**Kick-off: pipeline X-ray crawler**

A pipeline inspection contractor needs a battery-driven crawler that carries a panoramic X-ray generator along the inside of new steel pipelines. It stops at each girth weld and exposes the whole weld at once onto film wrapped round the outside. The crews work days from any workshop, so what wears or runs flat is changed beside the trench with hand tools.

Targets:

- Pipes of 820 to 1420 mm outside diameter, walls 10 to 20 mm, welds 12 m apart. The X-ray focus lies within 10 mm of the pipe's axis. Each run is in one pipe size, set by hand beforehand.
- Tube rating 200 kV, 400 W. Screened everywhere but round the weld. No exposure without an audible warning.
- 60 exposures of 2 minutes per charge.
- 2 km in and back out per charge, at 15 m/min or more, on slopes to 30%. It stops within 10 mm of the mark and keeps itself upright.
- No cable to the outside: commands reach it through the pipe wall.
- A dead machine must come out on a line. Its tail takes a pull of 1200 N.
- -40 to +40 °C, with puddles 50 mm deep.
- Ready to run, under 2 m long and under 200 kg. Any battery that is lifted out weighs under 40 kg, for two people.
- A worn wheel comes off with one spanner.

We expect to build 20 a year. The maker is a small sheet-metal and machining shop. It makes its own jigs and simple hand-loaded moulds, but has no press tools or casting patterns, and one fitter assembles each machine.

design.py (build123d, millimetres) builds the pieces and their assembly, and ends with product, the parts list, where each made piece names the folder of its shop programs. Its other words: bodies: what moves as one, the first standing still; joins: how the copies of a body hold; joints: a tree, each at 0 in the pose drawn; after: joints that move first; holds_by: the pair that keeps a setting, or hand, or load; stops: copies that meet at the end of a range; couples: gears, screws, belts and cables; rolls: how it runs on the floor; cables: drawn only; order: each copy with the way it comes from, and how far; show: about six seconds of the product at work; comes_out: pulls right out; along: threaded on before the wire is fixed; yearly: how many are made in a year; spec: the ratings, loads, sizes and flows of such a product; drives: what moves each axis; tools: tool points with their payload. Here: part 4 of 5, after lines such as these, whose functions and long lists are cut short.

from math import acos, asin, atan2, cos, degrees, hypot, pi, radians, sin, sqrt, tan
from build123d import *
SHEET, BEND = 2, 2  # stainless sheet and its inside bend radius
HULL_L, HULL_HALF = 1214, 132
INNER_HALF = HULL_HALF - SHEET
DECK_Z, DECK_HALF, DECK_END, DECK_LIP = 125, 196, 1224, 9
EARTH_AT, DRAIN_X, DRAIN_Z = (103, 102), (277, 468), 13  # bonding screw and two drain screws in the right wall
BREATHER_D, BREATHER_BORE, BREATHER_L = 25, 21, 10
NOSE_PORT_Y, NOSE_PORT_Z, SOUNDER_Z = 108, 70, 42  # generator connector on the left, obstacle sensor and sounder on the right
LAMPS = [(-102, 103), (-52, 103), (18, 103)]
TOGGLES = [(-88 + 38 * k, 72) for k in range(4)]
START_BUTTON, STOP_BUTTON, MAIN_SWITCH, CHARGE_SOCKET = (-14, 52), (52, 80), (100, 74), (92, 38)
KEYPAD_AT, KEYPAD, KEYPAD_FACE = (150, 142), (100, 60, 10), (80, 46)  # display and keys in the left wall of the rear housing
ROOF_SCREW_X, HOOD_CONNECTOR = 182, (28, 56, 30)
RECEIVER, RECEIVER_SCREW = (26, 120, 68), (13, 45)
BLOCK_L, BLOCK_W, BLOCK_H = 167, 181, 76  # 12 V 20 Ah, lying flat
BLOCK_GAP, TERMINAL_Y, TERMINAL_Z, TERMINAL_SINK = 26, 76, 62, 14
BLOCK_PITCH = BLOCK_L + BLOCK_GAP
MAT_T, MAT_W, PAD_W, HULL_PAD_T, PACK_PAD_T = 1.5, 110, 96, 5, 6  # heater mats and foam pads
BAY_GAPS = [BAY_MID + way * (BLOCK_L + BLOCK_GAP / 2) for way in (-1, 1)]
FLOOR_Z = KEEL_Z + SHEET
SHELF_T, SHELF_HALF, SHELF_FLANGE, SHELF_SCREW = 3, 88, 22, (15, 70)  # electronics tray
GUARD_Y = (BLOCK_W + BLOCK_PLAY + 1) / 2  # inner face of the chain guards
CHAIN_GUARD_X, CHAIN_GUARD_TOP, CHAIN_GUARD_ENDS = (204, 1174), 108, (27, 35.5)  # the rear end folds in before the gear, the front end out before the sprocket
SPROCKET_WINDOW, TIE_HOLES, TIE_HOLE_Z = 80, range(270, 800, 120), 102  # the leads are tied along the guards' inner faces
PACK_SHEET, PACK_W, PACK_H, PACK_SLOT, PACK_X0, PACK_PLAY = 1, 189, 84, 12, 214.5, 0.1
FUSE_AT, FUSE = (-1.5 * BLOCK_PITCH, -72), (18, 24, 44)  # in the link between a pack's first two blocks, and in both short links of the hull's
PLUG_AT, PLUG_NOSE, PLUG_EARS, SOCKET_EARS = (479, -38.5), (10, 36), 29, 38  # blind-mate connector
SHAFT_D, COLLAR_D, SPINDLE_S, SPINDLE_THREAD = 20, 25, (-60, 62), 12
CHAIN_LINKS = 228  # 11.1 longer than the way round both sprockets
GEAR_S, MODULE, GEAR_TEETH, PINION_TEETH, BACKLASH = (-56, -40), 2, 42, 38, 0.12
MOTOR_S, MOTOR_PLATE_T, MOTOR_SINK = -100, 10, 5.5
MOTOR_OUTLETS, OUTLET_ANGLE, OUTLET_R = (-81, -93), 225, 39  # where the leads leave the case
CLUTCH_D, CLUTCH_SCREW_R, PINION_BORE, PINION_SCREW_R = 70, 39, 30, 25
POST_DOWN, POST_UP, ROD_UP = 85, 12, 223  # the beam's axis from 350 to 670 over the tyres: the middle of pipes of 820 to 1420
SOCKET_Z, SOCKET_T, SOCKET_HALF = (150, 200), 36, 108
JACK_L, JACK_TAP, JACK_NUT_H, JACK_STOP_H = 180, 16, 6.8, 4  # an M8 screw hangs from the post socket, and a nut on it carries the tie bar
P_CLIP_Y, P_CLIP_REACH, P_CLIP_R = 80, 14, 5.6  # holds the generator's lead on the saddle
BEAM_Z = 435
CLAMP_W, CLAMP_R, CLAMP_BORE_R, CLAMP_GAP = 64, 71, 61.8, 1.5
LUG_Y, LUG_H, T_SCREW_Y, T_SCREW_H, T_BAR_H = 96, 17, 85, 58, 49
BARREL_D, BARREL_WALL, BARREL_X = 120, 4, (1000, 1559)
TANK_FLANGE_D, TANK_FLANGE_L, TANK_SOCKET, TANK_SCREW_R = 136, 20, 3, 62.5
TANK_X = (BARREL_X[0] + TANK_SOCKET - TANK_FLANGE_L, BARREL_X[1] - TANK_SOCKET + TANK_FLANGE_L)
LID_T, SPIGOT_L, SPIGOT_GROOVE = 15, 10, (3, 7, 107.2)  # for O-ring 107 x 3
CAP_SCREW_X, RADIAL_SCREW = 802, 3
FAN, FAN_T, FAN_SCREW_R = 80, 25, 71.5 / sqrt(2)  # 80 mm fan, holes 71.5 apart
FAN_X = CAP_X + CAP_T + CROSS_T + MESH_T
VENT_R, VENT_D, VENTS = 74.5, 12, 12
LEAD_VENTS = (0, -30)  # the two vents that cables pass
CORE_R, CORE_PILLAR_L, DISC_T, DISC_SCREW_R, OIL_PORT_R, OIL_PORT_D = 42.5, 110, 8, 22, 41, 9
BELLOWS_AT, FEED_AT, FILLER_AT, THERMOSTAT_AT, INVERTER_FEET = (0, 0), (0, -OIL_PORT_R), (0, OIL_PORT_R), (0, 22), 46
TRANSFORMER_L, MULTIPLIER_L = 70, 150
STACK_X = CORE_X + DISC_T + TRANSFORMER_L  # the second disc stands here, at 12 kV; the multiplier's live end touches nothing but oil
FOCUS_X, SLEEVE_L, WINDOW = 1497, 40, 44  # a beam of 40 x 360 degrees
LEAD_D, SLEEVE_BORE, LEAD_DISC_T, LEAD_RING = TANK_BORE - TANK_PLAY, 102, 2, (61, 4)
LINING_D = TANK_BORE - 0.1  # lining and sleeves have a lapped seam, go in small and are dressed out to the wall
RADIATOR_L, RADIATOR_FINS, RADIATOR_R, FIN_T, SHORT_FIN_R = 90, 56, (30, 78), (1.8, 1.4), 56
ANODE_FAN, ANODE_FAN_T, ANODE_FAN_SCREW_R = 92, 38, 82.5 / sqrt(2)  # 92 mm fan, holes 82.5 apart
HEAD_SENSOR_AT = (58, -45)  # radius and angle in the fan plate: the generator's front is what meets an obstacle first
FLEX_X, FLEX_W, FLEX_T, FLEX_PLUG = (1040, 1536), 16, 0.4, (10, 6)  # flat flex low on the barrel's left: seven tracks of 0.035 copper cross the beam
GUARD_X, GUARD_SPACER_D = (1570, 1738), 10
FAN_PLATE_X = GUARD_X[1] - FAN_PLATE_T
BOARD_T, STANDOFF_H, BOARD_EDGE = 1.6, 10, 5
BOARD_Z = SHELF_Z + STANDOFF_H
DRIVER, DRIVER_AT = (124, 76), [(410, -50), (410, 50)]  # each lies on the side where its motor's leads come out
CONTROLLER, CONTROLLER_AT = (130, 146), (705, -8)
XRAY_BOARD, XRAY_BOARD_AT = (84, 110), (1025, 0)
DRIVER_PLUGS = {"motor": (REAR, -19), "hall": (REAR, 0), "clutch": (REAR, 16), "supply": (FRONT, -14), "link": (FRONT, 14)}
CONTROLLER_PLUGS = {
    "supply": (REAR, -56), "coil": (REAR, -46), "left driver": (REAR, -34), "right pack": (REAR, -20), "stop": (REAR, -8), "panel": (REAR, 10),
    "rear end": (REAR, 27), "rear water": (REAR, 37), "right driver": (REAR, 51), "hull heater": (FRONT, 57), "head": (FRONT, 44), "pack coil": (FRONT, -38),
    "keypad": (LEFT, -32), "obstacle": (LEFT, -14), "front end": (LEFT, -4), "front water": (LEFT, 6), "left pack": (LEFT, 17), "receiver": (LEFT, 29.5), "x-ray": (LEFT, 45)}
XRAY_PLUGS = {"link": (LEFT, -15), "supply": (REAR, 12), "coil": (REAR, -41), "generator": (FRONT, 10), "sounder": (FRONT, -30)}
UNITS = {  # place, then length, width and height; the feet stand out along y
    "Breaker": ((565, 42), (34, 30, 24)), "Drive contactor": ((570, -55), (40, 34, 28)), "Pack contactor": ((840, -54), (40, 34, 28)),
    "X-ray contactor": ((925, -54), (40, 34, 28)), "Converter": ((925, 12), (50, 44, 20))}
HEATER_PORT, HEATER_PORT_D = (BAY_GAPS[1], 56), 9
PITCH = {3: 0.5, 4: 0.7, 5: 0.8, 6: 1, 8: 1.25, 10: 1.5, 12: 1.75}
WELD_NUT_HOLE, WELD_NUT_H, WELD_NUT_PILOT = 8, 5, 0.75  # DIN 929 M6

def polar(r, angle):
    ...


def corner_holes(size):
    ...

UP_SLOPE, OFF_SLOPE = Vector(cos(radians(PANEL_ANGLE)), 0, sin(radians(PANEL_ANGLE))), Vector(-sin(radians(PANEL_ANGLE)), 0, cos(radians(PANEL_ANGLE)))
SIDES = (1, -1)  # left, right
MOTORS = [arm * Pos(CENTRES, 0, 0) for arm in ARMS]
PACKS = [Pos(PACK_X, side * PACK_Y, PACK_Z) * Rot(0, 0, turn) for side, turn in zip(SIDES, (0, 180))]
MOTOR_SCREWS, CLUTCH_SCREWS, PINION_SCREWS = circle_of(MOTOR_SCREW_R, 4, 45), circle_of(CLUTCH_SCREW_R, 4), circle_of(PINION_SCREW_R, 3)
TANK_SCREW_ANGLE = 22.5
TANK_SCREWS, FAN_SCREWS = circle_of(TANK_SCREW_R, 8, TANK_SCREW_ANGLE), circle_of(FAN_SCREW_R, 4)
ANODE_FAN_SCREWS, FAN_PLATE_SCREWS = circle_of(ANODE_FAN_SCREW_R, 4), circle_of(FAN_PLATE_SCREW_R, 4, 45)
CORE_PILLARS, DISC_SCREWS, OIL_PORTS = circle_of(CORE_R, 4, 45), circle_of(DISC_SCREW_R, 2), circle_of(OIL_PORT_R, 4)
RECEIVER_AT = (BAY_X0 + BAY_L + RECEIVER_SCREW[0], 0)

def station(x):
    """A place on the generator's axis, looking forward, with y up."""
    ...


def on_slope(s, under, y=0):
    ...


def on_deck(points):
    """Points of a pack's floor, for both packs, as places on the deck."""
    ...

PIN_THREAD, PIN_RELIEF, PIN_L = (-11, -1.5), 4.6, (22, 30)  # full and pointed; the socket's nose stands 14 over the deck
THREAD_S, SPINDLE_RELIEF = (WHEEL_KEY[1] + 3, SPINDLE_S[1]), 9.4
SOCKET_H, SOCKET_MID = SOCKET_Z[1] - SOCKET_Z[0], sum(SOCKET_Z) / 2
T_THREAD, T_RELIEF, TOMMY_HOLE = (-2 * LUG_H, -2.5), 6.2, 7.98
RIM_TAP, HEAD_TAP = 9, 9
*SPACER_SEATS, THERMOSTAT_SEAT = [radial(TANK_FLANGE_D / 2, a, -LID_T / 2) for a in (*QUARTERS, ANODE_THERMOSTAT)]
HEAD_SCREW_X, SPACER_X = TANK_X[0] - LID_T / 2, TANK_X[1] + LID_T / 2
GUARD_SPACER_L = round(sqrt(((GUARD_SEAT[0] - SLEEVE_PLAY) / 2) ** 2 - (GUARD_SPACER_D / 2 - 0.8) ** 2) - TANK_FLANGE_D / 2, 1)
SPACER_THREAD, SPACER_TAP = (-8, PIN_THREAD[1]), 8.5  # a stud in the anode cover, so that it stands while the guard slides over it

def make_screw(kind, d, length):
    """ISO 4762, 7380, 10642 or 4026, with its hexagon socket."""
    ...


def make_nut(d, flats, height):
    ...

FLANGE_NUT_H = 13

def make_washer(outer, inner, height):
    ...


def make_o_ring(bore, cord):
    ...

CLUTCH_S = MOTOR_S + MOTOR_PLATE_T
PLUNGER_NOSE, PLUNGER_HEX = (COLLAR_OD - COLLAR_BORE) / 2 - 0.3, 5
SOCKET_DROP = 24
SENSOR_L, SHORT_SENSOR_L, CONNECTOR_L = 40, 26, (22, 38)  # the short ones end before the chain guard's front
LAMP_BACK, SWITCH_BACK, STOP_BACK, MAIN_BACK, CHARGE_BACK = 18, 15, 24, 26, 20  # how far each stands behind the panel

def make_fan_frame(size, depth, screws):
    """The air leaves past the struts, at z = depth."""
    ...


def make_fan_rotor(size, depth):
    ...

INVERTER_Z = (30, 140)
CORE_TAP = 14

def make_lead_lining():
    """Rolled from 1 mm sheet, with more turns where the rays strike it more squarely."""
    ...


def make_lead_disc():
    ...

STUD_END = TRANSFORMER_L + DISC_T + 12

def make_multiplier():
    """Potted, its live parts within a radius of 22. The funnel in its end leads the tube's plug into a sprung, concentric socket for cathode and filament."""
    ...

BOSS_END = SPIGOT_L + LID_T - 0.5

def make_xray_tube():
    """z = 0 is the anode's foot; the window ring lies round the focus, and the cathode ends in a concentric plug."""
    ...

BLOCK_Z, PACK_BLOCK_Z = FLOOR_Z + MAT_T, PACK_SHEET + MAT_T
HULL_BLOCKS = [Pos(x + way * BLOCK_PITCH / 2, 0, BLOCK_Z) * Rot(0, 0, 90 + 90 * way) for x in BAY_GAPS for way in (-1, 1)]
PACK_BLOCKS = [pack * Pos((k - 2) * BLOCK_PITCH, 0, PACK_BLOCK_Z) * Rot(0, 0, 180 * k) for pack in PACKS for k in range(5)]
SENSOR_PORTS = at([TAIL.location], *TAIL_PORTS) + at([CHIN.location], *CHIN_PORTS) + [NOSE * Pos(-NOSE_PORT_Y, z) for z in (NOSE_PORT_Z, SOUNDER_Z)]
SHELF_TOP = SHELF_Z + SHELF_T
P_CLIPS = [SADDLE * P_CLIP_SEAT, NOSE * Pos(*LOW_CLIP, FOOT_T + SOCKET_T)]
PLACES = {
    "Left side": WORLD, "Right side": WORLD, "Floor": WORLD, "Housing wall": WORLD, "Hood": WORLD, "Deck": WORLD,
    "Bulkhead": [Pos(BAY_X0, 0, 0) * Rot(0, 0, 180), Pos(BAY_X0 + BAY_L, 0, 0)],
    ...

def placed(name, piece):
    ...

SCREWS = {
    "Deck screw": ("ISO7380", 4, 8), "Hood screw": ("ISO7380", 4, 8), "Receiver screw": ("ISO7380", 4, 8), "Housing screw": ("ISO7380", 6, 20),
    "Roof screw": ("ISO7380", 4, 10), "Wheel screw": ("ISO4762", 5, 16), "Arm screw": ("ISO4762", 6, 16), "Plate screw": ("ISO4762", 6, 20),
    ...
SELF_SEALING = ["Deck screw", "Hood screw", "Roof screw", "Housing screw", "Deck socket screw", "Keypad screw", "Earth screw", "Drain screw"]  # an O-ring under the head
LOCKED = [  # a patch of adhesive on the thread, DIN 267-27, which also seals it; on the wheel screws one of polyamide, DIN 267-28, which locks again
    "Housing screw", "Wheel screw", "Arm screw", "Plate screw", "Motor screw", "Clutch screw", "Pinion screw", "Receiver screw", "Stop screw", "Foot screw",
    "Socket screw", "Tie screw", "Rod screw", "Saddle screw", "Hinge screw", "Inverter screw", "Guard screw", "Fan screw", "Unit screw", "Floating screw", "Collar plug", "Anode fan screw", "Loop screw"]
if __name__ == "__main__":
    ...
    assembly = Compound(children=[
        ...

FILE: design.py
        *placed("Multiplier", make_multiplier()),  # Multiplier
        *placed("X-ray tube", make_xray_tube()),  # X-ray tube
        *placed("Anode O-ring", make_o_ring(20, 2.5)),  # Anode O-ring
        *placed("Lead sleeve", make_washer(LINING_D, SLEEVE_BORE, SLEEVE_L)),  # Lead sleeve
        *placed("Lead lining", make_lead_lining()),  # Lead lining
        *placed("Lead disc", make_lead_disc()),  # Lead disc
        *placed("Lead ring", make_washer(LEAD_D, *LEAD_RING)),  # Lead ring
        *placed("Fan frame", make_fan_frame(FAN, FAN_T, FAN_SCREWS)),  # Fan frame
        *placed("Fan rotor", make_fan_rotor(FAN, FAN_T)),  # Fan rotor
        *placed("Fan nut", make_nut(4, 7, 3.2)),  # Fan nut
        *placed("Anode fan frame", make_fan_frame(ANODE_FAN, ANODE_FAN_T, ANODE_FAN_SCREWS)),  # Anode fan frame
        *placed("Anode fan rotor", make_fan_rotor(ANODE_FAN, ANODE_FAN_T)),  # Anode fan rotor
        *placed("Anode fan nut", make_nut(4, 7, 3.2)),  # Anode fan nut
        *placed("Deck screw", make_screw(*SCREWS["Deck screw"])),  # Deck screw
        *placed("Hood screw", make_screw(*SCREWS["Hood screw"])),  # Hood screw
        *placed("Receiver screw", make_screw(*SCREWS["Receiver screw"])),  # Receiver screw
        *placed("Housing screw", make_screw(*SCREWS["Housing screw"])),  # Housing screw
        *placed("Wheel screw", make_screw(*SCREWS["Wheel screw"])),  # Wheel screw
        *placed("Arm screw", make_screw(*SCREWS["Arm screw"])),  # Arm screw
        *placed("Plate screw", make_screw(*SCREWS["Plate screw"])),  # Plate screw
        *placed("Motor screw", make_screw(*SCREWS["Motor screw"])),  # Motor screw
        *placed("Clutch screw", make_screw(*SCREWS["Clutch screw"])),  # Clutch screw
        *placed("Pinion screw", make_screw(*SCREWS["Pinion screw"])),  # Pinion screw
        *placed("Shoe screw", make_screw(*SCREWS["Shoe screw"])),  # Shoe screw
        *placed("Cover screw", make_screw(*SCREWS["Cover screw"])),  # Cover screw
        *placed("Pack screw", make_screw(*SCREWS["Pack screw"])),  # Pack screw
        *placed("Plug screw", make_screw(*SCREWS["Plug screw"])),  # Plug screw
        *placed("Deck socket screw", make_screw(*SCREWS["Deck socket screw"])),  # Deck socket screw
        *placed("Tray screw", make_screw(*SCREWS["Tray screw"])),  # Tray screw
        *placed("Board screw", make_screw(*SCREWS["Board screw"])),  # Board screw
        *placed("Unit screw", make_screw(*SCREWS["Unit screw"])),  # Unit screw
        *placed("Stop screw", make_screw(*SCREWS["Stop screw"])),  # Stop screw
        *placed("Foot screw", make_screw(*SCREWS["Foot screw"])),  # Foot screw
        *placed("Socket screw", make_screw(*SCREWS["Socket screw"])),  # Socket screw
        *placed("Pinch screw", make_screw(*SCREWS["Pinch screw"])),  # Pinch screw
        *placed("Tie screw", make_screw(*SCREWS["Tie screw"])),  # Tie screw
        *placed("Collar screw", make_screw(*SCREWS["Collar screw"])),  # Collar screw
        *placed("Rod screw", make_screw(*SCREWS["Rod screw"])),  # Rod screw
        *placed("Saddle screw", make_screw(*SCREWS["Saddle screw"])),  # Saddle screw
        *placed("Hinge screw", make_screw(*SCREWS["Hinge screw"])),  # Hinge screw
        *placed("Tank screw", make_screw(*SCREWS["Tank screw"])),  # Tank screw
        *placed("Inverter screw", make_screw(*SCREWS["Inverter screw"])),  # Inverter screw
        *placed("Core screw", make_screw(*SCREWS["Core screw"])),  # Core screw
        *placed("Anode bolt", make_screw(*SCREWS["Anode bolt"])),  # Anode bolt
        *placed("Guard screw", make_screw(*SCREWS["Guard screw"])),  # Guard screw
        *placed("Clip screw", make_screw(*SCREWS["Clip screw"])),  # Clip screw
        *placed("Shroud screw", make_screw(*SCREWS["Shroud screw"])),  # Shroud screw
        *placed("Cap screw", make_screw(*SCREWS["Cap screw"])),  # Cap screw
        *placed("Fan screw", make_screw(*SCREWS["Fan screw"])),  # Fan screw
        *placed("Keypad screw", make_screw(*SCREWS["Keypad screw"])),  # Keypad screw
        *placed("Earth screw", make_screw(*SCREWS["Earth screw"])),  # Earth screw
        *placed("P-clip screw", make_screw(*SCREWS["P-clip screw"])),  # P-clip screw
        *placed("Roof screw", make_screw(*SCREWS["Roof screw"])),  # Roof screw
        *placed("Drain screw", make_screw(*SCREWS["Drain screw"])),  # Drain screw
        *placed("Floating screw", make_screw(*SCREWS["Floating screw"])),  # Floating screw
        *placed("Fan plate screw", make_screw(*SCREWS["Fan plate screw"])),  # Fan plate screw
        *placed("Anode fan screw", make_screw(*SCREWS["Anode fan screw"])),  # Anode fan screw
        *placed("Loop screw", make_screw(*SCREWS["Loop screw"])),  # Loop screw
        *placed("Collar plug", make_screw(*SCREWS["Collar plug"])),  # Collar plug
        *placed("Barrier screw", make_screw(*SCREWS["Barrier screw"])),  # Barrier screw
    ])


# ================================================================ wiring
POWER, TWIN, SIGNAL, THIN, MOTOR_LEAD = 3.2, 3, 3, 2.2, 5  # 2.5 mm2; flat 2 x 1.5; screened cores; 1.5 mm2; 3 x 1.5
GENERATOR_LEAD, FINE = 8.5, 1.4  # 2 x 1.5 for 120 V and 8 x 0.25 under a screen; 0.5 mm2, or flat 2 x 0.25
RED, BLACK, GREY = "red plastic", "black plastic", "grey plastic"
PLUG_Z, LOW_Z, UPPER_Z = BOARD_Z + 5.5, SHELF_TOP + 6, BOARD_Z + 14.5  # the levels over the tray
UNDER_MOTOR, RISE_S = (78, 88), 70  # signals and power under the right motor; the rear sensors' way up between the motors
LOOP_X, LOOP_Z, HOOD_LEAD_Z = (196, 108), (172, 194), 211  # the harness's service loop lets the hood rise 130 before it is unplugged
CONNECTOR_X = ROOF_SCREW_X - HOOD_CONNECTOR[0] / 2
LANES = {name: 75 + 3.1 * k for k, name in enumerate(("x-ray", "receiver", "left pack", "front water", "front end", "obstacle"))}  # forward along the tray's left edge


def lead(d, finish, *points, crosses=None):
    """A cable through these corners, bent to 3.3 diameters; None keeps a coordinate. From the corner "crosses" on it rides on the generator."""
    corners = [Vector(points[0])]
    for p in points[1:]:
        corners.append(Vector([old if new is None else new for old, new in zip(corners[-1], p)]))
    ways = [(b - a).normalized() for a, b in zip(corners, corners[1:])]
    through = [(0, corners[0], ways[0])]
    for k, (p, a, b) in enumerate(zip(corners[1:], ways, ways[1:]), 1):
        reach = 3.3 * d * tan(radians(a.get_angle(b)) / 2)
        through += [(k, p - a * reach, a), (k, p + b * reach, b)] * (reach > 0.01)
    through.append((len(corners), corners[-1], ways[-1]))
    body = lambda k: "generator" if crosses is not None and k >= crosses else "chassis"
    return {"d": d, "finish": finish, "through": [[body(k), [round(v, 2) for v in p], [round(v, 4) for v in way]] for k, p, way in through]}


def x_(x):
    return (x, None, None)


def y_(y):
    return (None, y, None)


def z_(z):
    return (None, None, z)


def spot(place, *point):
    return (place * Pos(*point)).position


def plug(centre, size, edge, along, aside=0):
    """Where a cable enters a board's plug."""
    u, v = [way * (length / 2 - 1) if way else along + aside for way, length in zip(edge, size)]
    return Vector(centre[0] + u, centre[1] + v, PLUG_Z)


def driver(k, name, aside=0):
    return plug(DRIVER_AT[k], DRIVER, *DRIVER_PLUGS[name], aside)


def controller(name, aside=0):
    return plug(CONTROLLER_AT, CONTROLLER, *CONTROLLER_PLUGS[name], aside)


def xray(name, aside=0):
    return plug(XRAY_BOARD_AT, XRAY_BOARD, *XRAY_PLUGS[name], aside)


def wall(name, axis, way):
    """The x (axis 0) or y (axis 1) of a unit's face."""
    place, size = UNITS[name]
    return place[axis] + way * size[axis] / 2


def terminal(block, pole):
    return spot(block, BLOCK_L / 2 - 10, pole * TERMINAL_Y, TERMINAL_Z)


def behind(fitting, depth, aside=0):
    return on_slope(fitting[1], depth, aside - fitting[0])


def aft(name, lane):
    """From the controller back between the drivers, and down under the right motor."""
    return [controller(name), x_(628), (592, lane, None), x_(300), (240, None, UNDER_MOTOR[0])]


def rise(lane, depth):
    return [on_slope(RISE_S, (on_slope(RISE_S, 0).Z - UNDER_MOTOR[0]) / OFF_SLOPE.Z, lane), on_slope(RISE_S, depth, lane)]


def service_loop():
    """Up before the right motor, back over it, and round into the hood's connector."""
    return [x_(LOOP_X[0]), z_(LOOP_Z[0]), x_(LOOP_X[1]), z_(LOOP_Z[1]), x_(CONNECTOR_X)]


def to_hood(lane):
    """A power lead's way back along its lane to the hood's connector."""
    return [x_(300), (240, lane - 7.5, UNDER_MOTOR[1]), *service_loop()]


def in_hood(d, finish, y, fitting, back, depth, aside=0):
    """From the hood's connector down under the slope to a fitting of the panel."""
    return lead(d, finish, (CONNECTOR_X, y, HOOD_LEAD_Z), x_(CONNECTOR_X - 11), behind((fitting[0], 150), depth, aside), behind(fitting, depth, aside), behind(fitting, back, aside))


def forward(name):
    return [controller(name), y_(LANES[name])]


def dip(socket, aside, across, low, top):
    """A lead hangs from a deck socket in a loop between the chain guards, so that the deck can be raised by 140 and unplugged."""
    return [socket + (0, aside, 0), z_(low), (socket.X + across[0], socket.Y + aside + across[1], None), z_(top)]


def about_beam(x, r, angle):
    return spot(station(x), *polar(r, angle), 0)


def to_anode(d, aside, gap, *end):
    """From the flex's front socket over the tank's flange, and through the gap between two fins that lies so many fins from a cover screw."""
    angle, r = -TANK_SCREW_ANGLE - gap * 360 / RADIATOR_FINS, TANK_FLANGE_D / 2 + 5
    return lead(d, BLACK, about_beam(FLEX_X[1], FLEX_R, LEAD_VENTS[1] + aside), x_(FLEX_X[1] + 5), about_beam(FLEX_X[1] + 17, r, angle), *end, crosses=0)


def to_nose(k, *corners):
    """Round the front of the left chain guard to the nose connector."""
    return [*corners, (NOSE_LANE, GUARD_Y - 10, NOSE_PINS[k].Z), y_(NOSE_PORT_Y), NOSE_PINS[k]]


def jumper(d, finish, a, back_a, b, back_b, depth, aside=(2, -2)):
    return lead(d, finish, behind(a, back_a, aside[0]), behind(a, depth, aside[0]), behind(b, depth, aside[1]), behind(b, back_b, aside[1]))


def sensor_end(k, out, length=SENSOR_L):
    return [spot(SENSOR_PORTS[k], 0, 0, -length - out), spot(SENSOR_PORTS[k], 0, 0, -length)]


def outlet(k, r, s, out=16):
    return [spot(MOTORS[k], *polar(radius, OUTLET_ANGLE), s) for radius in (r, r + out)]


def battery_leads():
    """Each pair of blocks has a fuse in its link. The middle link is bolted on before the tray, and lies on the blocks beside the tray's notch."""
    blocks, (rear, front), out, top = HULL_BLOCKS, BAY_GAPS, SHELF_HALF - 2, BLOCK_Z + BLOCK_H + POWER / 2 + 0.1
    return [
        *[lead(POWER, BLACK, terminal(blocks[2 * k + (way > 0)], way), x_(gap + way * 4.5), z_(FLOOR_Z + FUSE[2])) for k, gap in enumerate(BAY_GAPS) for way in (-1, 1)],
        lead(POWER, BLACK, terminal(blocks[1], -1), x_(rear + 6), (None, out, top + 4), x_(rear + 30), (rear + 60, None, top), x_(front - 60), (front - 30, None, top + 4), x_(front - 6),
             (None, TERMINAL_Y, BLOCK_Z + TERMINAL_Z), terminal(blocks[2], 1)),
        lead(POWER, RED, terminal(blocks[0], 1), x_(rear - 6), (None, out, LOW_Z), y_(48), x_(wall("Breaker", 0, -1))),
        lead(POWER, BLACK, terminal(blocks[3], -1), x_(front + 6), (None, out, LOW_Z), (front - 14, 70, None), x_(612), y_(-44), x_(wall("Drive contactor", 0, 1)))]


def pack_leads(k):
    """Five blocks and the fuse in series, and the heater, to the pack's plug; the long links lie on top of the blocks, beside the pad."""
    pack, over, top = PACKS[k], PACK_BLOCK_Z + BLOCK_H + THIN, PACK_SHEET + 20
    pole = lambda block, sign: terminal(pack.inverse() * PACK_BLOCKS[5 * k + block], sign)
    routes = [
        *[(THIN, BLACK, start, x_(FUSE_AT[0] + way * 4.5), z_(PACK_SHEET + FUSE[2])) for start, way in ((pole(0, -1), -1), (pole(1, 1), 1))],
        (THIN, BLACK, pole(2, -1), pole(3, 1)),
        *[(THIN, BLACK, pole(n, -1), x_(pole(n, -1).X - 9), z_(over), x_(pole(n + 1, 1).X + 9), z_(pole(n + 1, 1).Z), pole(n + 1, 1)) for n in (1, 3)],
        (THIN, RED, pole(0, 1), x_(pole(0, 1).X + 9), (None, TERMINAL_Y - 8, over), x_(PLUG_AT[0] + 3), y_(PLUG_AT[1] + 9), z_(top)),
        (THIN, BLACK, pole(4, -1), x_(PLUG_AT[0]), y_(PLUG_AT[1] - 9), z_(top)),
        (FINE, GREY, ((5 * BLOCK_PITCH - BLOCK_GAP) / 2, -1.5, PACK_SHEET + MAT_T / 2), x_(PLUG_AT[0]), z_(14), y_(PLUG_AT[1] + 23))]
    cables = [lead(*route) for route in routes]
    for cable in cables:
        for point in cable["through"]:
            point[1:] = [round(v, 2) for v in spot(pack, *point[1])], [round(v, 4) for v in spot(pack, *point[2]) - pack.position]
    return cables


POLES = ((RED, -2.5), (BLACK, 2.5))
SOCKETS = [Vector(*p, DECK_Z - SHEET - SOCKET_DROP) for p in on_deck([PLUG_AT])]
NOSE_PINS = [Vector(HULL_L - CONNECTOR_L[0], NOSE_PORT_Y, NOSE_PORT_Z + dz) for dz in (-4.5, 0, 4.5)]
NOSE_LANE, FLEX_R = CHAIN_GUARD_X[1] + 7, BARREL_D / 2 + FLEX_PLUG[1] / 2
FINS_END, HEAD_SENSOR_X = TANK_X[1] + LID_T + RADIATOR_L, GUARD_X[1] - SHORT_SENSOR_L
INVERTER_X = [TANK_X[0] - LID_T - z for z in INVERTER_Z]
EARTH, (HIGH_EYE, LOW_EYE) = "#9bb52a plastic", [spot(clip, P_CLIP_REACH, 0, P_CLIP_R) for clip in P_CLIPS]
TANK_CORES = ((RED, -3), (GREY, 0), (BLACK, 3))  # the primary's two, and between them the high voltage's return
FILAMENT_CORES, FILAMENT_Z = (("blue plastic", -1.5), ("brown plastic", 1.5)), BEAM_Z + FEED_AT[1] - 2.5
SWITCH_DEPTH, CONTACTOR_SIDE = SHEET + SWITCH_BACK, wall("Drive contactor", 1, 1)

CABLES = [
    # 48 V: battery, breaker, contactor and drivers; the breaker's 10 A way feeds the main switch, and so the controller, and the charging socket
    *battery_leads(),
    lead(POWER, RED, (576, wall("Breaker", 1, -1), UPPER_Z), y_(CONTACTOR_SIDE)),
    lead(POWER, RED, (556, wall("Breaker", 1, -1), UPPER_Z), y_(-3), *to_hood(-3)),
    lead(POWER, RED, controller("supply", 2.5), x_(633), (612, None, UPPER_Z + 6), (596, -7.5, None), x_(540), (510, None, UPPER_Z), *to_hood(-7.5)),
    lead(POWER, BLACK, (560, CONTACTOR_SIDE, UPPER_Z), y_(-12), *to_hood(-12)),
    lead(THIN, EARTH, (EARTH_AT[0], SHEET + 2 - INNER_HALF, EARTH_AT[1]), y_(-24), (125, None, UNDER_MOTOR[1]), *service_loop()),
    *[lead(POWER, colour, driver(0, "supply", aside), x_(wall("Drive contactor", 0, -1))) for colour, aside in POLES],
    *[lead(POWER, colour, driver(1, "supply", aside), x_(478), (496, None, SHELF_TOP + 3.5), x_(516 + aside), y_(-47 + aside), x_(wall("Drive contactor", 0, -1))) for colour, aside in POLES],
    lead(POWER, BLACK, controller("supply", -2.5), x_(wall("Drive contactor", 0, 1))),
    lead(THIN, GREY, controller("coil"), x_(wall("Drive contactor", 0, 1))),
    # motors, Hall sensors with gearbox heaters, clutches, and the drivers' links, which also feed their logic and clutches
    *[lead(d, colour, *outlet(0, OUTLET_R, MOTOR_S + z), x_(240), (295, driver(0, name).Y, None), z_(PLUG_Z), driver(0, name))
      for d, colour, name, z in ((MOTOR_LEAD, BLACK, "motor", MOTOR_OUTLETS[1]), (SIGNAL, GREY, "hall", MOTOR_OUTLETS[0]))],
    *[lead(d, colour, *outlet(1, OUTLET_R, MOTOR_S + z), x_(230), (300, driver(1, name).Y, PLUG_Z), driver(1, name))
      for d, colour, name, z in ((MOTOR_LEAD, BLACK, "motor", MOTOR_OUTLETS[0]), (SIGNAL, GREY, "hall", MOTOR_OUTLETS[1]))],
    lead(THIN, BLACK, *outlet(0, CLUTCH_D / 2, CLUTCH_S + 9, 20), x_(240), y_(driver(0, "clutch").Y), x_(305), z_(PLUG_Z), driver(0, "clutch")),
    lead(THIN, BLACK, *outlet(1, CLUTCH_D / 2, CLUTCH_S + 9, 65), x_(260), y_(driver(1, "clutch").Y), x_(305), z_(PLUG_Z), driver(1, "clutch")),
    lead(SIGNAL, GREY, controller("left driver"), x_(628), (600, -33, None), x_(520), (490, driver(0, "link").Y, None), driver(0, "link")),
    lead(SIGNAL, GREY, controller("right driver"), x_(628), (600, driver(1, "link").Y, None), driver(1, "link")),
    # the hood: all its leads end in its connector
    *[lead(SIGNAL, GREY, *aft(name, lane), *service_loop()) for name, lane in (("stop", -6), ("panel", -2))],
    in_hood(POWER, RED, -25, MAIN_SWITCH, MAIN_BACK, 37.4, -4), in_hood(POWER, RED, -16, MAIN_SWITCH, MAIN_BACK, 37.4, 4),
    in_hood(THIN, EARTH, -6, CHARGE_SOCKET, CHARGE_BACK, 37.4, 2), in_hood(POWER, BLACK, 2, CHARGE_SOCKET, CHARGE_BACK, 37.4, 8),
    in_hood(SIGNAL, GREY, 9, STOP_BUTTON, STOP_BACK, 36, 2), in_hood(SIGNAL, GREY, 15, TOGGLES[3], SWITCH_DEPTH, 30, -2),
    jumper(POWER, RED, (MAIN_SWITCH[0], MAIN_SWITCH[1] - 6), MAIN_BACK, CHARGE_SOCKET, CHARGE_BACK, 37, (0, -4)),
    jumper(THIN, GREY, (STOP_BUTTON[0], STOP_BUTTON[1] - 2), STOP_BACK, (MAIN_SWITCH[0], MAIN_SWITCH[1] + 6), MAIN_BACK, 33.5, (-2, 0)),
    *[jumper(THIN, GREY, a, SWITCH_DEPTH, b, SWITCH_DEPTH, 26) for a, b in zip(TOGGLES[:0:-1], TOGGLES[-2::-1])],
    jumper(FINE, GREY, TOGGLES[2], SWITCH_DEPTH, START_BUTTON, SWITCH_DEPTH, 30, (0, 0)), jumper(THIN, GREY, TOGGLES[0], SWITCH_DEPTH, LAMPS[0], LAMP_BACK, 27, (2, 2)),
    *[jumper(THIN, GREY, a, LAMP_BACK, b, LAMP_BACK, 27, (-2, 2)) for a, b in zip(LAMPS, LAMPS[1:])],
    # receiver, keypad, sensors and heaters
    lead(SIGNAL, GREY, *forward("receiver"), x_(RECEIVER_AT[0] + 14), z_(50), y_(RECEIVER[1] / 2)),
    *[lead(SIGNAL, GREY, *aft(name, lane), *rise(lane, 76), *sensor_end(k, 46)) for name, lane, k in (("rear water", 10, 0), ("rear end", 6, 1))],
    *[lead(SIGNAL, GREY, *forward(name), x_(1060), (1088, None, 94), x_(x), y_(sensor_end(k, 0)[0].Y), *sensor_end(k, 38)) for name, x, k in (("front water", 1108, 2), ("front end", 1128, 3))],
    lead(SIGNAL, GREY, *forward("obstacle"), x_(1145), y_(-50), (NOSE_LANE - 3, -70, NOSE_PORT_Z), *sensor_end(4, 10, SHORT_SENSOR_L)),
    lead(SIGNAL, GREY, controller("head"), x_(890), (950, 66, LOW_Z), x_(1095), *to_nose(2, (1130, 40, NOSE_PINS[2].Z + 4))),
    lead(SIGNAL, GREY, controller("keypad"), y_(81), x_(590), (550, GUARD_Y - 2, None), x_(270), (235, 56, 112), x_(LOOP_X[0] + 1), z_(185), y_(INNER_HALF - 5), z_(KEYPAD_AT[1] + KEYPAD[1] / 2)),
    lead(SIGNAL, GREY, controller("hull heater"), x_(800), (830, HEATER_PORT[1], None), x_(HEATER_PORT[0]), z_(40), (None, MAT_W / 2 - 3, BLOCK_Z)),
    lead(SIGNAL, GREY, *dip(SOCKETS[0], -8, (0, -22), 38, 109), x_(1130), (1070, LANES["left pack"], None), (1035, None, PLUG_Z), x_(controller("left pack").X), controller("left pack")),
    lead(SIGNAL, GREY, *dip(SOCKETS[1], -12, (22, 0), 32, PLUG_Z + 4), x_(272), (300, -20, PLUG_Z), (325, -10, None), x_(592), (628, controller("right pack").Y, None), controller("right pack")),
    # 120 V: packs, pack contactor, X-ray contactor, converter, X-ray board and nose connector
    *pack_leads(0), *pack_leads(1),
    lead(TWIN, RED, *dip(SOCKETS[0], -2, (0, -34), 32, 114), x_(1134), y_(-80), x_(895), (875, -62, 108), x_(wall("Pack contactor", 0, 1))),
    lead(TWIN, RED, *dip(SOCKETS[1], -18, (22, 0), 32, 116), x_(275), (320, 2 - GUARD_Y, TIE_HOLE_Z), x_(765), (800, -62, 108), x_(wall("Pack contactor", 0, -1))),
    lead(THIN, GREY, controller("pack coil"), x_(wall("Pack contactor", 0, -1))),
    lead(TWIN, RED, (wall("Pack contactor", 0, 1), -52, PLUG_Z), x_(wall("X-ray contactor", 0, -1))),
    lead(TWIN, RED, (wall("X-ray contactor", 0, -1), -44, PLUG_Z), x_(886), y_(0), x_(wall("Converter", 0, -1))),
    lead(THIN, GREY, xray("supply"), x_(wall("Converter", 0, 1))), lead(THIN, GREY, xray("coil"), x_(wall("X-ray contactor", 0, 1))),
    *[lead(FINE, colour, xray("sounder", aside / 2), x_(1096), z_(SOUNDER_Z - 10 + aside / 2), x_(1135), (NOSE_LANE, -70, SOUNDER_Z + aside / 2),
           *[p + (0, 0, aside / 2) for p in sensor_end(5, 7, SHORT_SENSOR_L)]) for colour, aside in POLES],
    lead(SIGNAL, GREY, *forward("x-ray"), x_(xray("link").X), xray("link")),

    lead(TWIN, RED, (wall("X-ray contactor", 0, 1), -60, PLUG_Z), x_(1088), (1106, None, NOSE_PINS[0].Z), *to_nose(0, (1120, -20, None))),
    lead(SIGNAL, GREY, xray("generator"), x_(1090), (1106, None, NOSE_PINS[1].Z), *to_nose(1, x_(1130))),
    # the generator's lead runs fixed to the post socket's clip. Its free part curls before the mast, clear of the beam, and with the posts down still hangs
    # above the keel; it rises behind the left post to the saddle's clip and enters by a vent of the tank head
    lead(GENERATOR_LEAD, "black rubber", (HULL_L + CONNECTOR_L[1], NOSE_PORT_Y, NOSE_PORT_Z), x_(1290), (LOW_EYE.X, LOW_EYE.Y, 125), z_(191.5), (1304, 12, None), z_(119),
         (HIGH_EYE.X, HIGH_EYE.Y, None), z_(396), (1140, 100, 400), (1050, VENT_R, BEAM_Z), x_(890), y_(INVERTER_FEET - 7), crosses=7),
    *[lead(FINE, colour, (INVERTER_X[1], aside, BEAM_Z + 10), x_(FAN_X + FAN_T), crosses=0) for colour, aside in POLES],
    *[lead(FINE, colour, (INVERTER_X[0], aside, BEAM_Z + THERMOSTAT_AT[1]), x_(TANK_X[0] - LID_T - 10), crosses=0) for colour, aside in POLES],
    # seven cores from the inverter's terminals to the flex, and from its front to the anode's fan and thermostat and to the head sensor
    lead(MOTOR_LEAD, BLACK, (895, INVERTER_FEET - 7, BEAM_Z - 20), (None, about_beam(0, VENT_R, LEAD_VENTS[1]).Y - 10, None), about_beam(925, VENT_R, LEAD_VENTS[1]), x_(1008),
         about_beam(FLEX_X[0] - 8, FLEX_R, LEAD_VENTS[1]), x_(FLEX_X[0]), crosses=0),
    to_anode(FINE, 4, 0.5, x_(FAN_PLATE_X - ANODE_FAN_T / 2), spot(station(FAN_PLATE_X - ANODE_FAN_T / 2) * Rot(0, 0, -45), ANODE_FAN / 2, 20, 0)),
    to_anode(THIN, 0, 1.5, x_(FINS_END + 8), about_beam(HEAD_SENSOR_X - 8, *HEAD_SENSOR_AT), x_(HEAD_SENSOR_X)),
    to_anode(FINE, -4, 2.5, x_(1558), about_beam(1568, TANK_FLANGE_D / 2 + 5, -45), x_(SPACER_X - 7)),
    # through the tank head: the primary, the high voltage's return and the filament transformer's two
    *[lead(FINE, colour, (INVERTER_X[0], aside, BEAM_Z - 26.5), x_(INVERTER_X[0] + 6), z_(FILAMENT_Z), x_(TANK_X[0] - LID_T - 8), crosses=0) for colour, aside in FILAMENT_CORES],
    *[lead(FINE, colour, (TANK_X[0] - LID_T + 28, aside, FILAMENT_Z), x_(STACK_X + 16), (STACK_X + 24, None, BEAM_Z - 36), crosses=0) for colour, aside in FILAMENT_CORES],
    *[lead(THIN, colour, (INVERTER_X[0], aside, BEAM_Z - 24), x_(INVERTER_X[0] + 9), z_(BEAM_Z + FEED_AT[1]), x_(TANK_X[0] - LID_T - 8), crosses=0) for colour, aside in TANK_CORES],
    *[lead(THIN, colour, (TANK_X[0] - LID_T + 28, aside, BEAM_Z + FEED_AT[1]), x_(STACK_X - 52 if aside else STACK_X + 9), (STACK_X - 42 if aside else STACK_X + 16, None, BEAM_Z - (36 if aside else 30)), crosses=0)
      for colour, aside in TANK_CORES],
    *[lead(THIN, colour, (STACK_X - 18, aside, BEAM_Z + 36), (STACK_X - 8, None, BEAM_Z + OIL_PORT_R), x_(STACK_X + 9), (STACK_X + 16, None, BEAM_Z + 30), crosses=0) for colour, aside in POLES]]


# ================================================================ the product
def every(*names):
    return [f"{name}-{k + 1}" for name in names for k in range(len(PLACES[name]))]


def share(k, parts, *names):
    """The k-th of so many equal shares of each name's copies."""
    return [copy for name in names for n in [len(PLACES[name]) // parts] for copy in every(name)[k * n:(k + 1) * n]]


def joined(these, those, how):
    """Joins each of these to its own one of those, in their order."""
    return [[copy, those[k * len(those) // len(these)], how] for k, copy in enumerate(these)]


def way(place, sign=1):
    return [round(sign * v, 5) for v in Plane(place).z_dir]


def put(copies, source, travel=40):
    return {"put": list(copies), "from": list(source), "travel": travel}


def along_axis(copies, travel=40, sign=1):
    """Each comes in along its own axis; those that share a direction go in one step."""
    steps = {}
    for copy in copies:
        name, number = copy.rsplit("-", 1)
        steps.setdefault(tuple(way(PLACES[name][int(number) - 1], sign)), []).append(copy)
    return [put(group, source, travel) for source, group in steps.items()]


def thread(male, d, start, end, pitch=None):
    point = lambda p: [0, 0, p] if isinstance(p, (int, float)) else list(p)
    return {"male": male, "d": d, "pitch": pitch or PITCH[d], "from": point(start), "to": point(end)}


def holes(d, points, z0, z1):
    return [thread(False, d, (*p, z0), (*p, z1)) for p in points]


def unit(name, finish, material, grams, *threads):
    return {"bought": name, "finish": finish, "material": material, "grams": grams, **({"threads": list(threads)} if threads else {})}


STAINLESS, BAR, ALUMINIUM, EPDM, ACETAL = "stainless steel 304", "stainless steel 303", "aluminium 6061-T6", "rubber EPDM", "acetal (POM)"
MADE = [
    (STAINLESS, "stainless steel", [
        "Left side", "Right side", "Floor", "Housing wall", "Bulkhead", "Chain guard", "Right chain guard", "Nose doubler", "Tow eye", "Hood", "Deck", "Pack tray", "Pack cover",
        "Post tube", "Post collar", "Tie bar", "Saddle plate", "Grille cross", "Guard clip"]),
    (STAINLESS, "black paint", ["Grille mesh"]),
    (BAR, "stainless steel", ["Inner spacer", "Outer spacer", "Spindle sleeve", "Half-axle", "Motor pillar", "Pack pin", "Clamp screw", "Guard spacer"]),
    ("stainless steel 420", "stainless steel", ["Spindle", "Post rod"]),
    ("steel C45", "blackened steel", ["Sprocket", "Spindle gear", "Pinion"]),
    (ALUMINIUM, "aluminium", [
        "Bearing housing", "Doubler ring", "Wheel hub", "Motor arm", "Motor plate", "Mast foot", "Post socket", "Lower clamp", "Upper clamp",
        "Barrel", "Tank flange", "Tank head", "Anode cover", "Fan cap"]),
    (ALUMINIUM, "#6c6964 paint", ["Fan shroud"]),
    (ALUMINIUM, "chrome", ["Anode guard"]),
    ("aluminium 6063-T6", "black paint", ["Radiator"]),
    ("aluminium 5052-H32", "aluminium", ["Electronics tray", "Fan plate"]),
    (ACETAL, "white plastic", ["Chain shoe"]),
    ("PET", "white plastic", ["Wear strip"]),
    ("phenolic laminate", "#7a3b1e plastic", ["Core disc"]),
    ("PP", "white plastic", ["Barrier"]),
    (ACETAL, "black plastic", ["Guard ring"]),
    (EPDM, "black rubber", ["Pack strip", "Clamp liner"]),
    ("rubber NR", "black rubber", ["Tyre"]),
    ("foam", "dark grey plastic", ["Hood gasket", "Roof gasket", "Deck gasket", "Plug gasket", "Battery spacer", "Hull pad", "Pack pad", "Hull side pad", "Pack side pad"]),
    ("FR4", "green plastic", ["Driver board", "Controller board", "X-ray board"])]
PIECES = {name: {"folder": name.lower().replace("x-ray", "xray").replace("-", "_").replace(" ", "_"), "material": material, "finish": finish} for material, finish, names in MADE for name in names}
PIECES["Anode guard"]["inside"] = "black paint"
PIECES |= {name: {"bought": f"{kind} M{d}x{length}" + " self-sealing" * (name in SELF_SEALING) + " with locking patch" * (name in LOCKED), "finish": "stainless steel", "material": STAINLESS}
           for name, (kind, d, length) in SCREWS.items()}
for name in ("Core screw", "Barrier screw"):  # no metal reaches from the high voltage toward the wall
    PIECES[name] |= {"finish": "white plastic", "material": "PA6-GF30"}
PIECES["Shroud screw"]["finish"] = PIECES["Fan shroud"]["finish"]
PIECES["Wheel screw"]["bought"] += " of polyamide"
PIECES |= {name: {"bought": size, "finish": "stainless steel", "material": STAINLESS} for size, names in {
    f"STANDOFF M3x{STANDOFF_H}": ["Standoff"], "ISO4035 M6": ["Collar nut"], "ISO4035 M8": ["Jack stop nut"],
    "ISO4035 M8x0.75": ["Lamp nut"], "ISO4035 M12x1": ["Stop button nut", "Sensor nut", "Head sensor nut"], "ISO4035 M16x1.5": ["Connector nut"],
    "ISO7040 M6": ["Pin nut"], "ISO4032 M4": ["Fan nut", "Anode fan nut"], "ISO2338 8x50": ["Tommy bar"]}.items() for name in names}
# A clinch nut must be harder than its sheet: these are the hardened kind that is sold for stainless sheet to HRB 90
PIECES |= {name: {"bought": f"CLINCH M{d}", "finish": "stainless steel", "material": "stainless steel 420"} for d, names in {
    4: ["Deck nut", "Hood nut", "Cover nut", "Tray nut", "Earth nut", "Drain nut"], 5: ["Loop nut"]}.items() for name in names}
GEARMOTOR = "brushless planetary gearmotor 48 V 250 W 3000 rpm 45:1 with long shaft, Hall sensors and 15 W gearbox heater"
HINGE_UNIT, PLUNGER = "butt hinge 60 x 50 x 2", "spring-loaded index plunger M8 with locking patch, hardened pin 5, without rest position"
CLUTCH, FAN_UNIT = "power-on electromagnetic tooth clutch 48 V 19 W 70 N m", "axial fan 80 x 25 with brushless motor, 24 V 3 W"
ANODE_FAN_UNIT = "axial fan 92 x 38 with brushless motor, 24 V 20 W"
PIECES |= {
    "Bearing outer": {"bought": "BEARING 6204"}, "Bearing inner": {"bought": "BEARING 6204"},
    "Pinion bearing outer": {"bought": "BEARING 6001"}, "Pinion bearing inner": {"bought": "BEARING 6001"},
    **{name: {"bought": f"ORING {size} cold-rated to -40 C", "finish": "black rubber", "material": material}
       for name, size, material in (("Housing O-ring", "80x2", "rubber NBR"), ("Tank O-ring", "107x3", "rubber NBR"), ("Anode O-ring", "20x2.5", "rubber FKM"))},
    "Toggle switch": unit("miniature toggle switch 28 V 3 A, bush M6 x 0.75", "chrome", "brass C360", 5, thread(True, 6, 0, 7, 0.75)),
    "Start button": unit("miniature push switch 28 V 1 A, bush M6 x 0.75", "chrome", "brass C360", 4, thread(True, 6, 0, 5.5, 0.75)),
    "Bush nut": unit("panel nut M6 x 0.75", "chrome", "brass C360", 0.6, thread(False, 6, 0, 2, 0.75)),
    "Circlip": {**unit("circlip DIN 472 47 x 1.75", "blackened steel", "spring steel", 7), "flexible": True},
    "Spindle circlip": {**unit("circlip DIN 471 20 x 1.2", "blackened steel", "spring steel", 1.3), "flexible": True},
    "Shaft circlip": {**unit("circlip DIN 471 14 x 1", "blackened steel", "spring steel", 0.6), "flexible": True},
    "Collar bush": unit("wrapped plain bush 16 x 18 x 12, bronze lined with PTFE, ISO 3547", "brass", "phosphor bronze", 5),
    "Rod guide": {**unit("split guide ring 17 x 14 x 6", "grey plastic", "PTFE", 1), "flexible": True},
    "Lip seal": unit("shaft seal 25 x 47 x 7, cold-rated", "black rubber", "rubber NBR", 12),
    "Drive key": unit("parallel key DIN 6885 A 6 x 6 x 32", "steel", "steel C45", 9), "Wheel key": unit("parallel key DIN 6885 A 6 x 6 x 14", "steel", "steel C45", 4),
    "Wheel nut": unit("self-locking flange nut DIN 6927 M12", "stainless steel", STAINLESS, 22, thread(False, 12, 0, FLANGE_NUT_H)),
    "Jack screw": unit("hexagon screw M8 x 180, threaded to the head, with locking patch", "stainless steel", STAINLESS, 66, thread(True, 8, 0, -JACK_L)),
    "Jack nut": unit("hexagon nut M8, brass", "brass", "brass C360", 5.5, thread(False, 8, 0, JACK_NUT_H)),
    "Tilt sensor": unit("two-axis tilt sensor chip 5 V", "black plastic", "PBT-GF30 V0", 0.1),
    "Shaft washer": unit("shim ring DIN 988 14 x 20 x 1", "stainless steel", STAINLESS, 1.3),
    "Chain": unit(f"roller chain 06B-1, {CHAIN_LINKS} links, pre-stretched", "blackened steel", "steel C45", 890),
    "Gearmotor case": unit(GEARMOTOR, "black paint", "steel", 2300, *holes(5, MOTOR_SCREWS, 0, -10)),
    "Gearmotor shaft": unit(GEARMOTOR, "steel", "steel", 160),
    "Clutch field": unit(CLUTCH, "zinc steel", "steel", 380), "Clutch rotor": unit(CLUTCH, "steel", "steel", 260),
    "Clutch armature": unit(CLUTCH, "blackened steel", "steel", 360, *holes(5, PINION_SCREWS, GEAR_S[0], GEAR_S[0] - 11)),
    "Battery": unit("sealed lead-acid battery 12 V 20 Ah", "#30343a plastic", "ABS", 5700),
    "Hull heater": unit("silicone heater mat 48 V 60 W with thermistor, thermostat and thermal fuse", "#b5482a plastic", "silicone", 170),
    "Pack heater": unit("silicone heater mat 60 V 60 W with thermistor, thermostat and thermal fuse, long", "#b5482a plastic", "silicone", 220),
    "Pack plug": unit("touch-proof blind-mate plug, 6 poles, 150 V 30 A", "black plastic", "PBT-GF30 V0", 35, *holes(3, [(0, -PLUG_EARS), (0, PLUG_EARS)], 0, 6)),
    "Deck socket": unit("touch-proof blind-mate socket with floating nose and keyed lead plugs, 6 poles, 150 V 30 A", "black plastic", "PBT-GF30 V0", 35, *holes(3, [(0, -SOCKET_EARS), (0, SOCKET_EARS)], 0, -6)),
    "Breaker": unit("sealed two-way circuit breaker 60 V, 30 A and 10 A, non-cycling (SAE J553 type II), ignition-protected", "black plastic", "bakelite", 60),
    "Drive contactor": unit("gas-sealed DC contactor 60 V 40 A with a through terminal for minus, coil 48 V 4 W", "grey plastic", "PBT-GF30 V0", 110),
    "Pack contactor": unit("gas-sealed two-pole DC contactor 200 V 20 A, coil 48 V 4 W", "grey plastic", "PBT-GF30 V0", 110),
    "X-ray contactor": unit("gas-sealed two-pole DC contactor 200 V 20 A, coil 24 V 4 W", "grey plastic", "PBT-GF30 V0", 110),
    "Converter": unit("isolated DC/DC converter 120 V to 24 V 50 W, with input monitor and cut-off under 105 V", "aluminium", "aluminium", 120),
    "Keypad": unit("display with frost-proof membrane keypad and face gasket, 5 V", "dark grey plastic", "PC", 90, *holes(3, corner_holes(KEYPAD), 0, -8)),
    "Sounder": unit("warning sounder M12 with face seal, 24 V 100 dB", "black plastic", "PA6", 15, thread(True, 12, 0, -SHORT_SENSOR_L, 1)),
    "Grommet": unit("sleeve grommet 12 x 15 for cable to 8.5 mm", "black rubber", EPDM, 1),
    "Receiver": unit("magnetic command receiver 12 V", "grey plastic", "ABS", 380, *holes(4, [(0, side * RECEIVER_SCREW[1]) for side in SIDES], 0, -9)),
    "Hood connector": unit("keyed rectangular connector, socket and plug, 4 poles 16 A and 14 poles 2 A", "grey plastic", "PBT-GF30 V0", 60, thread(False, 4, 0, -10)),
    "Lamp": unit("panel lamp, LED 5 V, 8 mm", "#77776f plastic", "brass C360", 6, thread(True, 8, 0, -LAMP_BACK, 0.75)),
    "Stop button": unit("two-pole latching stop button 60 V 2 A, 12 mm", "#3a3a3a plastic", "PA6", 18, thread(True, 12, 0, -STOP_BACK, 1)),
    "Main switch": unit("sealed two-pole rotary key switch 19 mm, 60 V 10 A, whose knob is the key and comes out when off", "black plastic", "PA6", 45, thread(True, 19, 0, -MAIN_BACK, 1)),
    "Switch nut": unit("panel nut M19 x 1", "chrome", "brass C360", 3, thread(False, 19, 0, 3, 1)),
    "Charge socket": unit("round charging socket with screw cap, 4 poles 20 A", "aluminium", "aluminium", 50, thread(True, 20, 0, -CHARGE_BACK, 1)),
    "Charge socket nut": unit("panel nut M20 x 1", "aluminium", "aluminium", 3, thread(False, 20, 0, 4, 1)),
    "Water sensor": unit("optical water sensor M12 with face seal, 12 V", "stainless steel", STAINLESS, 25, thread(True, 12, 0, -SENSOR_L, 1)),
    "Pipe-end sensor": unit("diffuse optical pipe-end sensor M12 with face seal, 12 V", "stainless steel", STAINLESS, 25, thread(True, 12, 0, -SENSOR_L, 1)),
    "Obstacle sensor": unit("short ultrasonic obstacle sensor M12 with face seal, 12 V", "stainless steel", STAINLESS, 20, thread(True, 12, 0, -SHORT_SENSOR_L, 1)),
    "Head sensor": unit("short ultrasonic obstacle sensor M12, 12 V, range 400", "stainless steel", STAINLESS, 20, thread(True, 12, 0, -SHORT_SENSOR_L, 1)),
    "Anode flex": {**unit("self-adhesive polyimide flat flex cable 16 wide, 7 tracks 24 V 1 A, with keyed sockets", "#a8742c plastic", "PET", 9), "flexible": True},
    "Plunger body": unit(PLUNGER, "stainless steel", BAR, 5, thread(True, 8, 0, -PLUNGER_NOSE)), "Plunger pin": unit(PLUNGER, "stainless steel", "stainless steel 420", 12),
    "Pack nut": unit("hexagon weld nut DIN 929 M6", "stainless steel", STAINLESS, 3.2, thread(False, 6, -WELD_NUT_PILOT, WELD_NUT_H)),
    "Lifting loop": unit("sewn polyester webbing loop 20 wide with steel eyelet 5.5, 100 kg", "black plastic", "fabric", 10),
    "Hull fuse": unit("fuse 10 x 38, 32 A 250 V DC, in a holder with self-adhesive base", "grey plastic", "PBT-GF30 V0", 35),
    "Terminal boot": unit("insulating boot for a battery terminal M5", "black rubber", EPDM, 1),
    "Edge trim": unit("clip-on edge trim for 3 mm sheet, cut to length", "black plastic", "PVC", 10),
    "Tray grommet": unit("open grommet 9 x 5 for 3 mm sheet", "black rubber", EPDM, 0.5),
    "Nose connector": unit("sealed and keyed round connector M16, socket and plug, 2 poles 150 V 16 A, 8 poles 3 A and screen", "aluminium", "aluminium", 60, thread(True, 16, 0, -CONNECTOR_L[0], 1.5)),
    "Lower hinge leaf": unit(HINGE_UNIT, "stainless steel", STAINLESS, 33), "Upper hinge leaf": unit(HINGE_UNIT, "stainless steel", STAINLESS, 27),
    "P-clip": unit("P-clip for 8.5 mm cable, M4", "black plastic", "PA6", 1),
    "Gasket spacer": unit("spacer washer 4.3 x 8 x 1.6", "stainless steel", STAINLESS, 0.5), "Pack spacer": unit("spacer washer 6.4 x 11 x 3", "stainless steel", STAINLESS, 1.5),
    "Breather": unit("screw-in louvred vent M25 x 1.5 with face seal, 3 cm2 free", "grey plastic", "PA6", 6, thread(True, BREATHER_D, 0, -BREATHER_L, 1.5)),
    "Breather nut": unit("lock nut M25 x 1.5", "chrome", "brass C360", 10, thread(False, BREATHER_D, 0, 4, 1.5)),
    "Pack fuse": unit("fuse 10 x 38, 10 A 250 V DC, in a holder with self-adhesive base", "grey plastic", "PBT-GF30 V0", 35),
    "Fan frame": unit(FAN_UNIT, "black plastic", "PBT-GF30", 60), "Fan rotor": unit(FAN_UNIT, "black plastic", "PBT-GF30", 30),
    "Anode fan frame": unit(ANODE_FAN_UNIT, "black plastic", "PBT-GF30", 140), "Anode fan rotor": unit(ANODE_FAN_UNIT, "black plastic", "PBT-GF30", 70),
    "Inverter": unit("resonant high-voltage inverter 120 V 600 W with filament supply", "black paint", "aluminium", 1100),
    "Transformer": unit("high-frequency transformer 12 kV 600 W", "#a8742c plastic", "PBT-GF30", 1000, *holes(5, DISC_SCREWS, 0, CORE_TAP), thread(True, 10, TRANSFORMER_L + DISC_T, STUD_END)),
    "Multiplier": unit("potted voltage multiplier 200 kV 2 mA with filament transformer and tube socket", "#d9cfa8 plastic", "PBT-GF30", 1100, thread(False, 10, 0, 15)),
    "X-ray tube": unit("panoramic X-ray tube 200 kV 400 W, conical target, plug-in cathode", "#e8e4da plastic", "ceramic", 1900, thread(False, 12, BOSS_END, BOSS_END - 24)),
    "Lead sleeve": unit("lead shielding sheet 5 mm, cut to size and rolled", "#5a5f66 paint", "lead", 755), "Lead ring": unit("lead shielding ring 111.4 x 61 x 4", "#5a5f66 paint", "lead", 310),
    "Lead lining": unit("lead shielding sheet 1 mm, cut to size and rolled", "#5a5f66 paint", "lead", 2570), "Lead disc": unit("lead shielding sheet 2 mm, cut to size", "#5a5f66 paint", "lead", 200),
    "Bellows": unit("edge-welded oil expansion bellows 75 x 59, stroke 86, on a sealing stud M12", "stainless steel", STAINLESS, 220, thread(True, 12, 0, -14)),
    "Feedthrough": unit("oil-tight feedthrough M12, 5 poles", "brass", "brass C360", 35, thread(True, 12, 0, -28)),
    "Oil plug": unit("sealing plug M10 with relief valve, 1.5 bar", "brass", "brass C360", 14, thread(True, 10, 0, -10)),
    "Thermostat": unit("thermal switch 80 C, M4 stud", "brass", "brass C360", 8, thread(True, 4, 0, -6)),
    "Core pillar": unit("insulating pillar M5 x 110", "#7a3b1e plastic", "PA6-GF30", 12, thread(True, 5, 0, -7), thread(False, 5, CORE_PILLAR_L, CORE_PILLAR_L - CORE_TAP))}
PIECES["Pack pin"]["threads"] = [thread(True, 6, *PIN_THREAD)]
PIECES["Spindle"]["threads"] = [thread(True, SPINDLE_THREAD, *THREAD_S)]
PIECES["Guard spacer"]["threads"] = [thread(True, 6, *SPACER_THREAD), thread(False, RADIAL_SCREW, GUARD_SPACER_L, GUARD_SPACER_L - SPACER_TAP)]
PIECES["Anode cover"]["threads"] = [thread(False, 6, spot(seat, 0, 0, 0), spot(seat, 0, 0, -RIM_TAP - 1)) for seat in SPACER_SEATS]
PIECES["Clamp screw"]["threads"] = [thread(True, 8, *T_THREAD)]
PIECES["Post socket"]["threads"] = [thread(False, 8, (0, JACK_TAP - SOCKET_H / 2, SOCKET_T / 2), (0, -SOCKET_H / 2, SOCKET_T / 2))]
PIECES["Lower clamp"]["threads"] = [thread(False, 8, (T_SCREW_Y, -CLAMP_GAP, 0), (T_SCREW_Y, -LUG_H, 0))]

WHEELS = ["rear left", "rear right", "front left", "front right"]
DRIVES = ["left motor", "right motor"]
TURNING = ["Spindle", "Bearing inner", "Inner spacer", "Drive key", "Wheel key", "Sprocket", "Spindle circlip", "Half-axle", "Wheel hub", "Tyre", "Wheel screw", "Wheel nut"]
INNER_HUBS = every("Spindle gear", "Spindle sleeve")
NAMES = list(PLACES)
ON_GENERATOR = {"clamp lid": ["Upper clamp-1", "Clamp liner-2", "Upper hinge leaf-1", *every("Hinge screw")[2:]], "T-screw": every("Clamp screw", "Tommy bar"),
                "fan": every("Fan rotor"), "anode fan": every("Anode fan rotor")}
ON_SOCKET = share(1, 2, "P-clip", "P-clip screw")
T_SCREW_OUT = 28 * 360  # turns that bring it out of both lugs
JACK_TURN = POST_DOWN / PITCH[8] * 360  # takes the jack's nut down as far as the posts go
BODIES = {
    "chassis": every("Floor"),
    **{wheel: share(k, 4, *TURNING) + [INNER_HUBS[k]] for k, wheel in enumerate(WHEELS)},
    **{motor: share(k, 2, "Gearmotor shaft", "Clutch rotor", "Clutch armature", "Pinion", "Pinion screw", "Shaft washer", "Shaft circlip", "Pinion bearing inner") for k, motor in enumerate(DRIVES)},
    "posts": every("Post tube", "Post collar", "Collar bush", "Tie bar", "Tie screw", "Collar screw", "Collar nut", "Collar plug", "Plunger body"), "plunger": every("Plunger pin"), "jack": every("Jack nut"),
    "generator": [copy for copy in every("Post rod", "Rod guide", *NAMES[NAMES.index("Saddle plate"):]) if not any(copy in copies for copies in (ON_SOCKET, *ON_GENERATOR.values()))],
    **ON_GENERATOR}

HULL_SIDES, GUARDS = every("Left side", "Right side"), every("Chain guard", "Right chain guard")
JOINS = [
    # TIG seams; those of the hull also fill its bend reliefs and corners, which are drawn open
    *[[side, other, "weld"] for side in HULL_SIDES for other in every("Floor", "Housing wall", "Nose doubler")], [*HULL_SIDES, "weld"],
    *joined(every("Bulkhead", "Tow eye") + GUARDS, ["Floor-1"], "weld"), *[[guard, wall, "weld"] for guard in GUARDS for wall in every("Bulkhead")],
    *joined(every("Post collar"), every("Post tube"), "weld"), *joined(every("Tank flange"), ["Barrel-1"], "weld"),
    *joined(every("Deck nut"), HULL_SIDES, "press"), *joined(every("Hood nut")[:4], HULL_SIDES, "press"), *joined(every("Hood nut")[4:], ["Housing wall-1"], "press"),
    *joined(every("Tray nut"), every("Bulkhead"), "press"), *joined(every("Cover nut"), every("Pack tray"), "press"), *joined(every("Loop nut"), every("Pack tray"), "press"),
    *joined(every("Pack nut"), every("Pack tray"), "weld"), *joined(every("Terminal boot"), every("Battery")[:4], "press"),
    ["Jack stop nut-1", "Jack screw-1", "glue"], ["Tilt sensor-1", "Controller board-1", "glue"],  # retaining compound, and solder
    ["Edge trim-1", "Electronics tray-1", "clamp"], ["Tray grommet-1", "Electronics tray-1", "press"], ["Anode flex-1", "Barrel-1", "glue"], *joined(every("Hull fuse"), ["Floor-1"], "glue"),
    *joined(every("Standoff"), ["Electronics tray-1"], "press"), *joined(every("Earth nut", "Drain nut"), ["Right side-1"], "press"),
    *joined(every("Collar bush"), every("Post collar"), "press"),
    *joined(every("Pinion bearing inner"), every("Gearmotor shaft"), "glue"),  # retaining compound: no press force goes through the gearbox
    *joined(every("Spindle circlip"), every("Spindle"), "snap"), *joined(every("Shaft circlip"), every("Gearmotor shaft"), "snap"), *joined(every("Rod guide"), every("Post rod"), "snap"),
    *joined(every("Bearing inner"), every("Spindle"), "press"), *joined(every("Lip seal"), every("Bearing housing"), "press"),
    *joined(every("Circlip"), every("Bearing housing"), "snap"), *joined(every("Tyre"), every("Wheel hub"), "press"), ["Tommy bar-1", "Clamp screw-1", "press"], *joined(every("Grommet"), ["Tank head-1"], "press"),
    *[[spacer, f"Battery-{k}", "glue"] for spacer, k in zip(every("Battery spacer"), (1, 3, 5, 6, 7, 8, 9, 9, 10, 11, 12, 13, 14, 14))],
    ["Hull heater-1", "Floor-1", "glue"], ["Hull pad-1", "Electronics tray-1", "glue"], *joined(every("Pack heater"), every("Pack tray"), "glue"), *joined(every("Pack pad"), every("Pack cover"), "glue"),
    *joined(every("Hull side pad"), GUARDS, "glue"), *joined(every("Pack side pad"), every("Pack tray"), "glue"),
    ["Roof gasket-1", "Hood-1", "glue"], *joined(every("Pack fuse"), every("Pack tray"), "glue"),
    *joined(every("Pack strip"), every("Pack tray"), "glue"), *joined(every("Pack spacer"), every("Pack strip")[::2], "press"), *joined(every("Plug gasket"), ["Deck-1"], "glue"),
    *joined(every("Wear strip"), ["Floor-1"], "glue"), *joined(every("Wear strip"), GUARDS, "glue"), *joined(every("Clamp liner"), every("Lower clamp", "Upper clamp"), "glue"),
    *joined(every("Lead sleeve", "Lead lining"), ["Barrel-1"], "glue"), ["Lead disc-1", "Tank head-1", "glue"], ["Lead ring-1", "Anode cover-1", "glue"]]

UP, DOWN = (0, 0, 1), (0, 0, -1)


def with_nuts(panel, nuts):
    """Clinch nuts are pressed in before a panel is welded."""
    return {"group": panel, "steps": [{"put": [panel]}, *along_axis(nuts, 10)]}


def drive_group(k):
    """The arm, gearmotor, clutch and pinion of one side, built on the bench."""
    mine, out = lambda *names: share(k, 2, *names), way(MOTORS[k])
    return {"group": DRIVES[k] + " group", "steps": [
        {"put": mine("Gearmotor case", "Gearmotor shaft")}, put(mine("Motor plate"), out, 110), put(mine("Motor screw"), out),
        put(mine("Clutch field", "Clutch rotor", "Clutch armature"), out, 100), put(mine("Clutch screw"), out), put(mine("Pinion"), out, 60), put(mine("Pinion screw"), out),
        put(mine("Shaft washer"), out), put(mine("Shaft circlip"), out), put(mine("Pinion bearing outer", "Pinion bearing inner"), out),
        put(mine("Motor pillar"), out, 60), *along_axis(mine("Plate screw")), put(mine("Motor arm"), out), put(mine("Arm screw"), out)]}
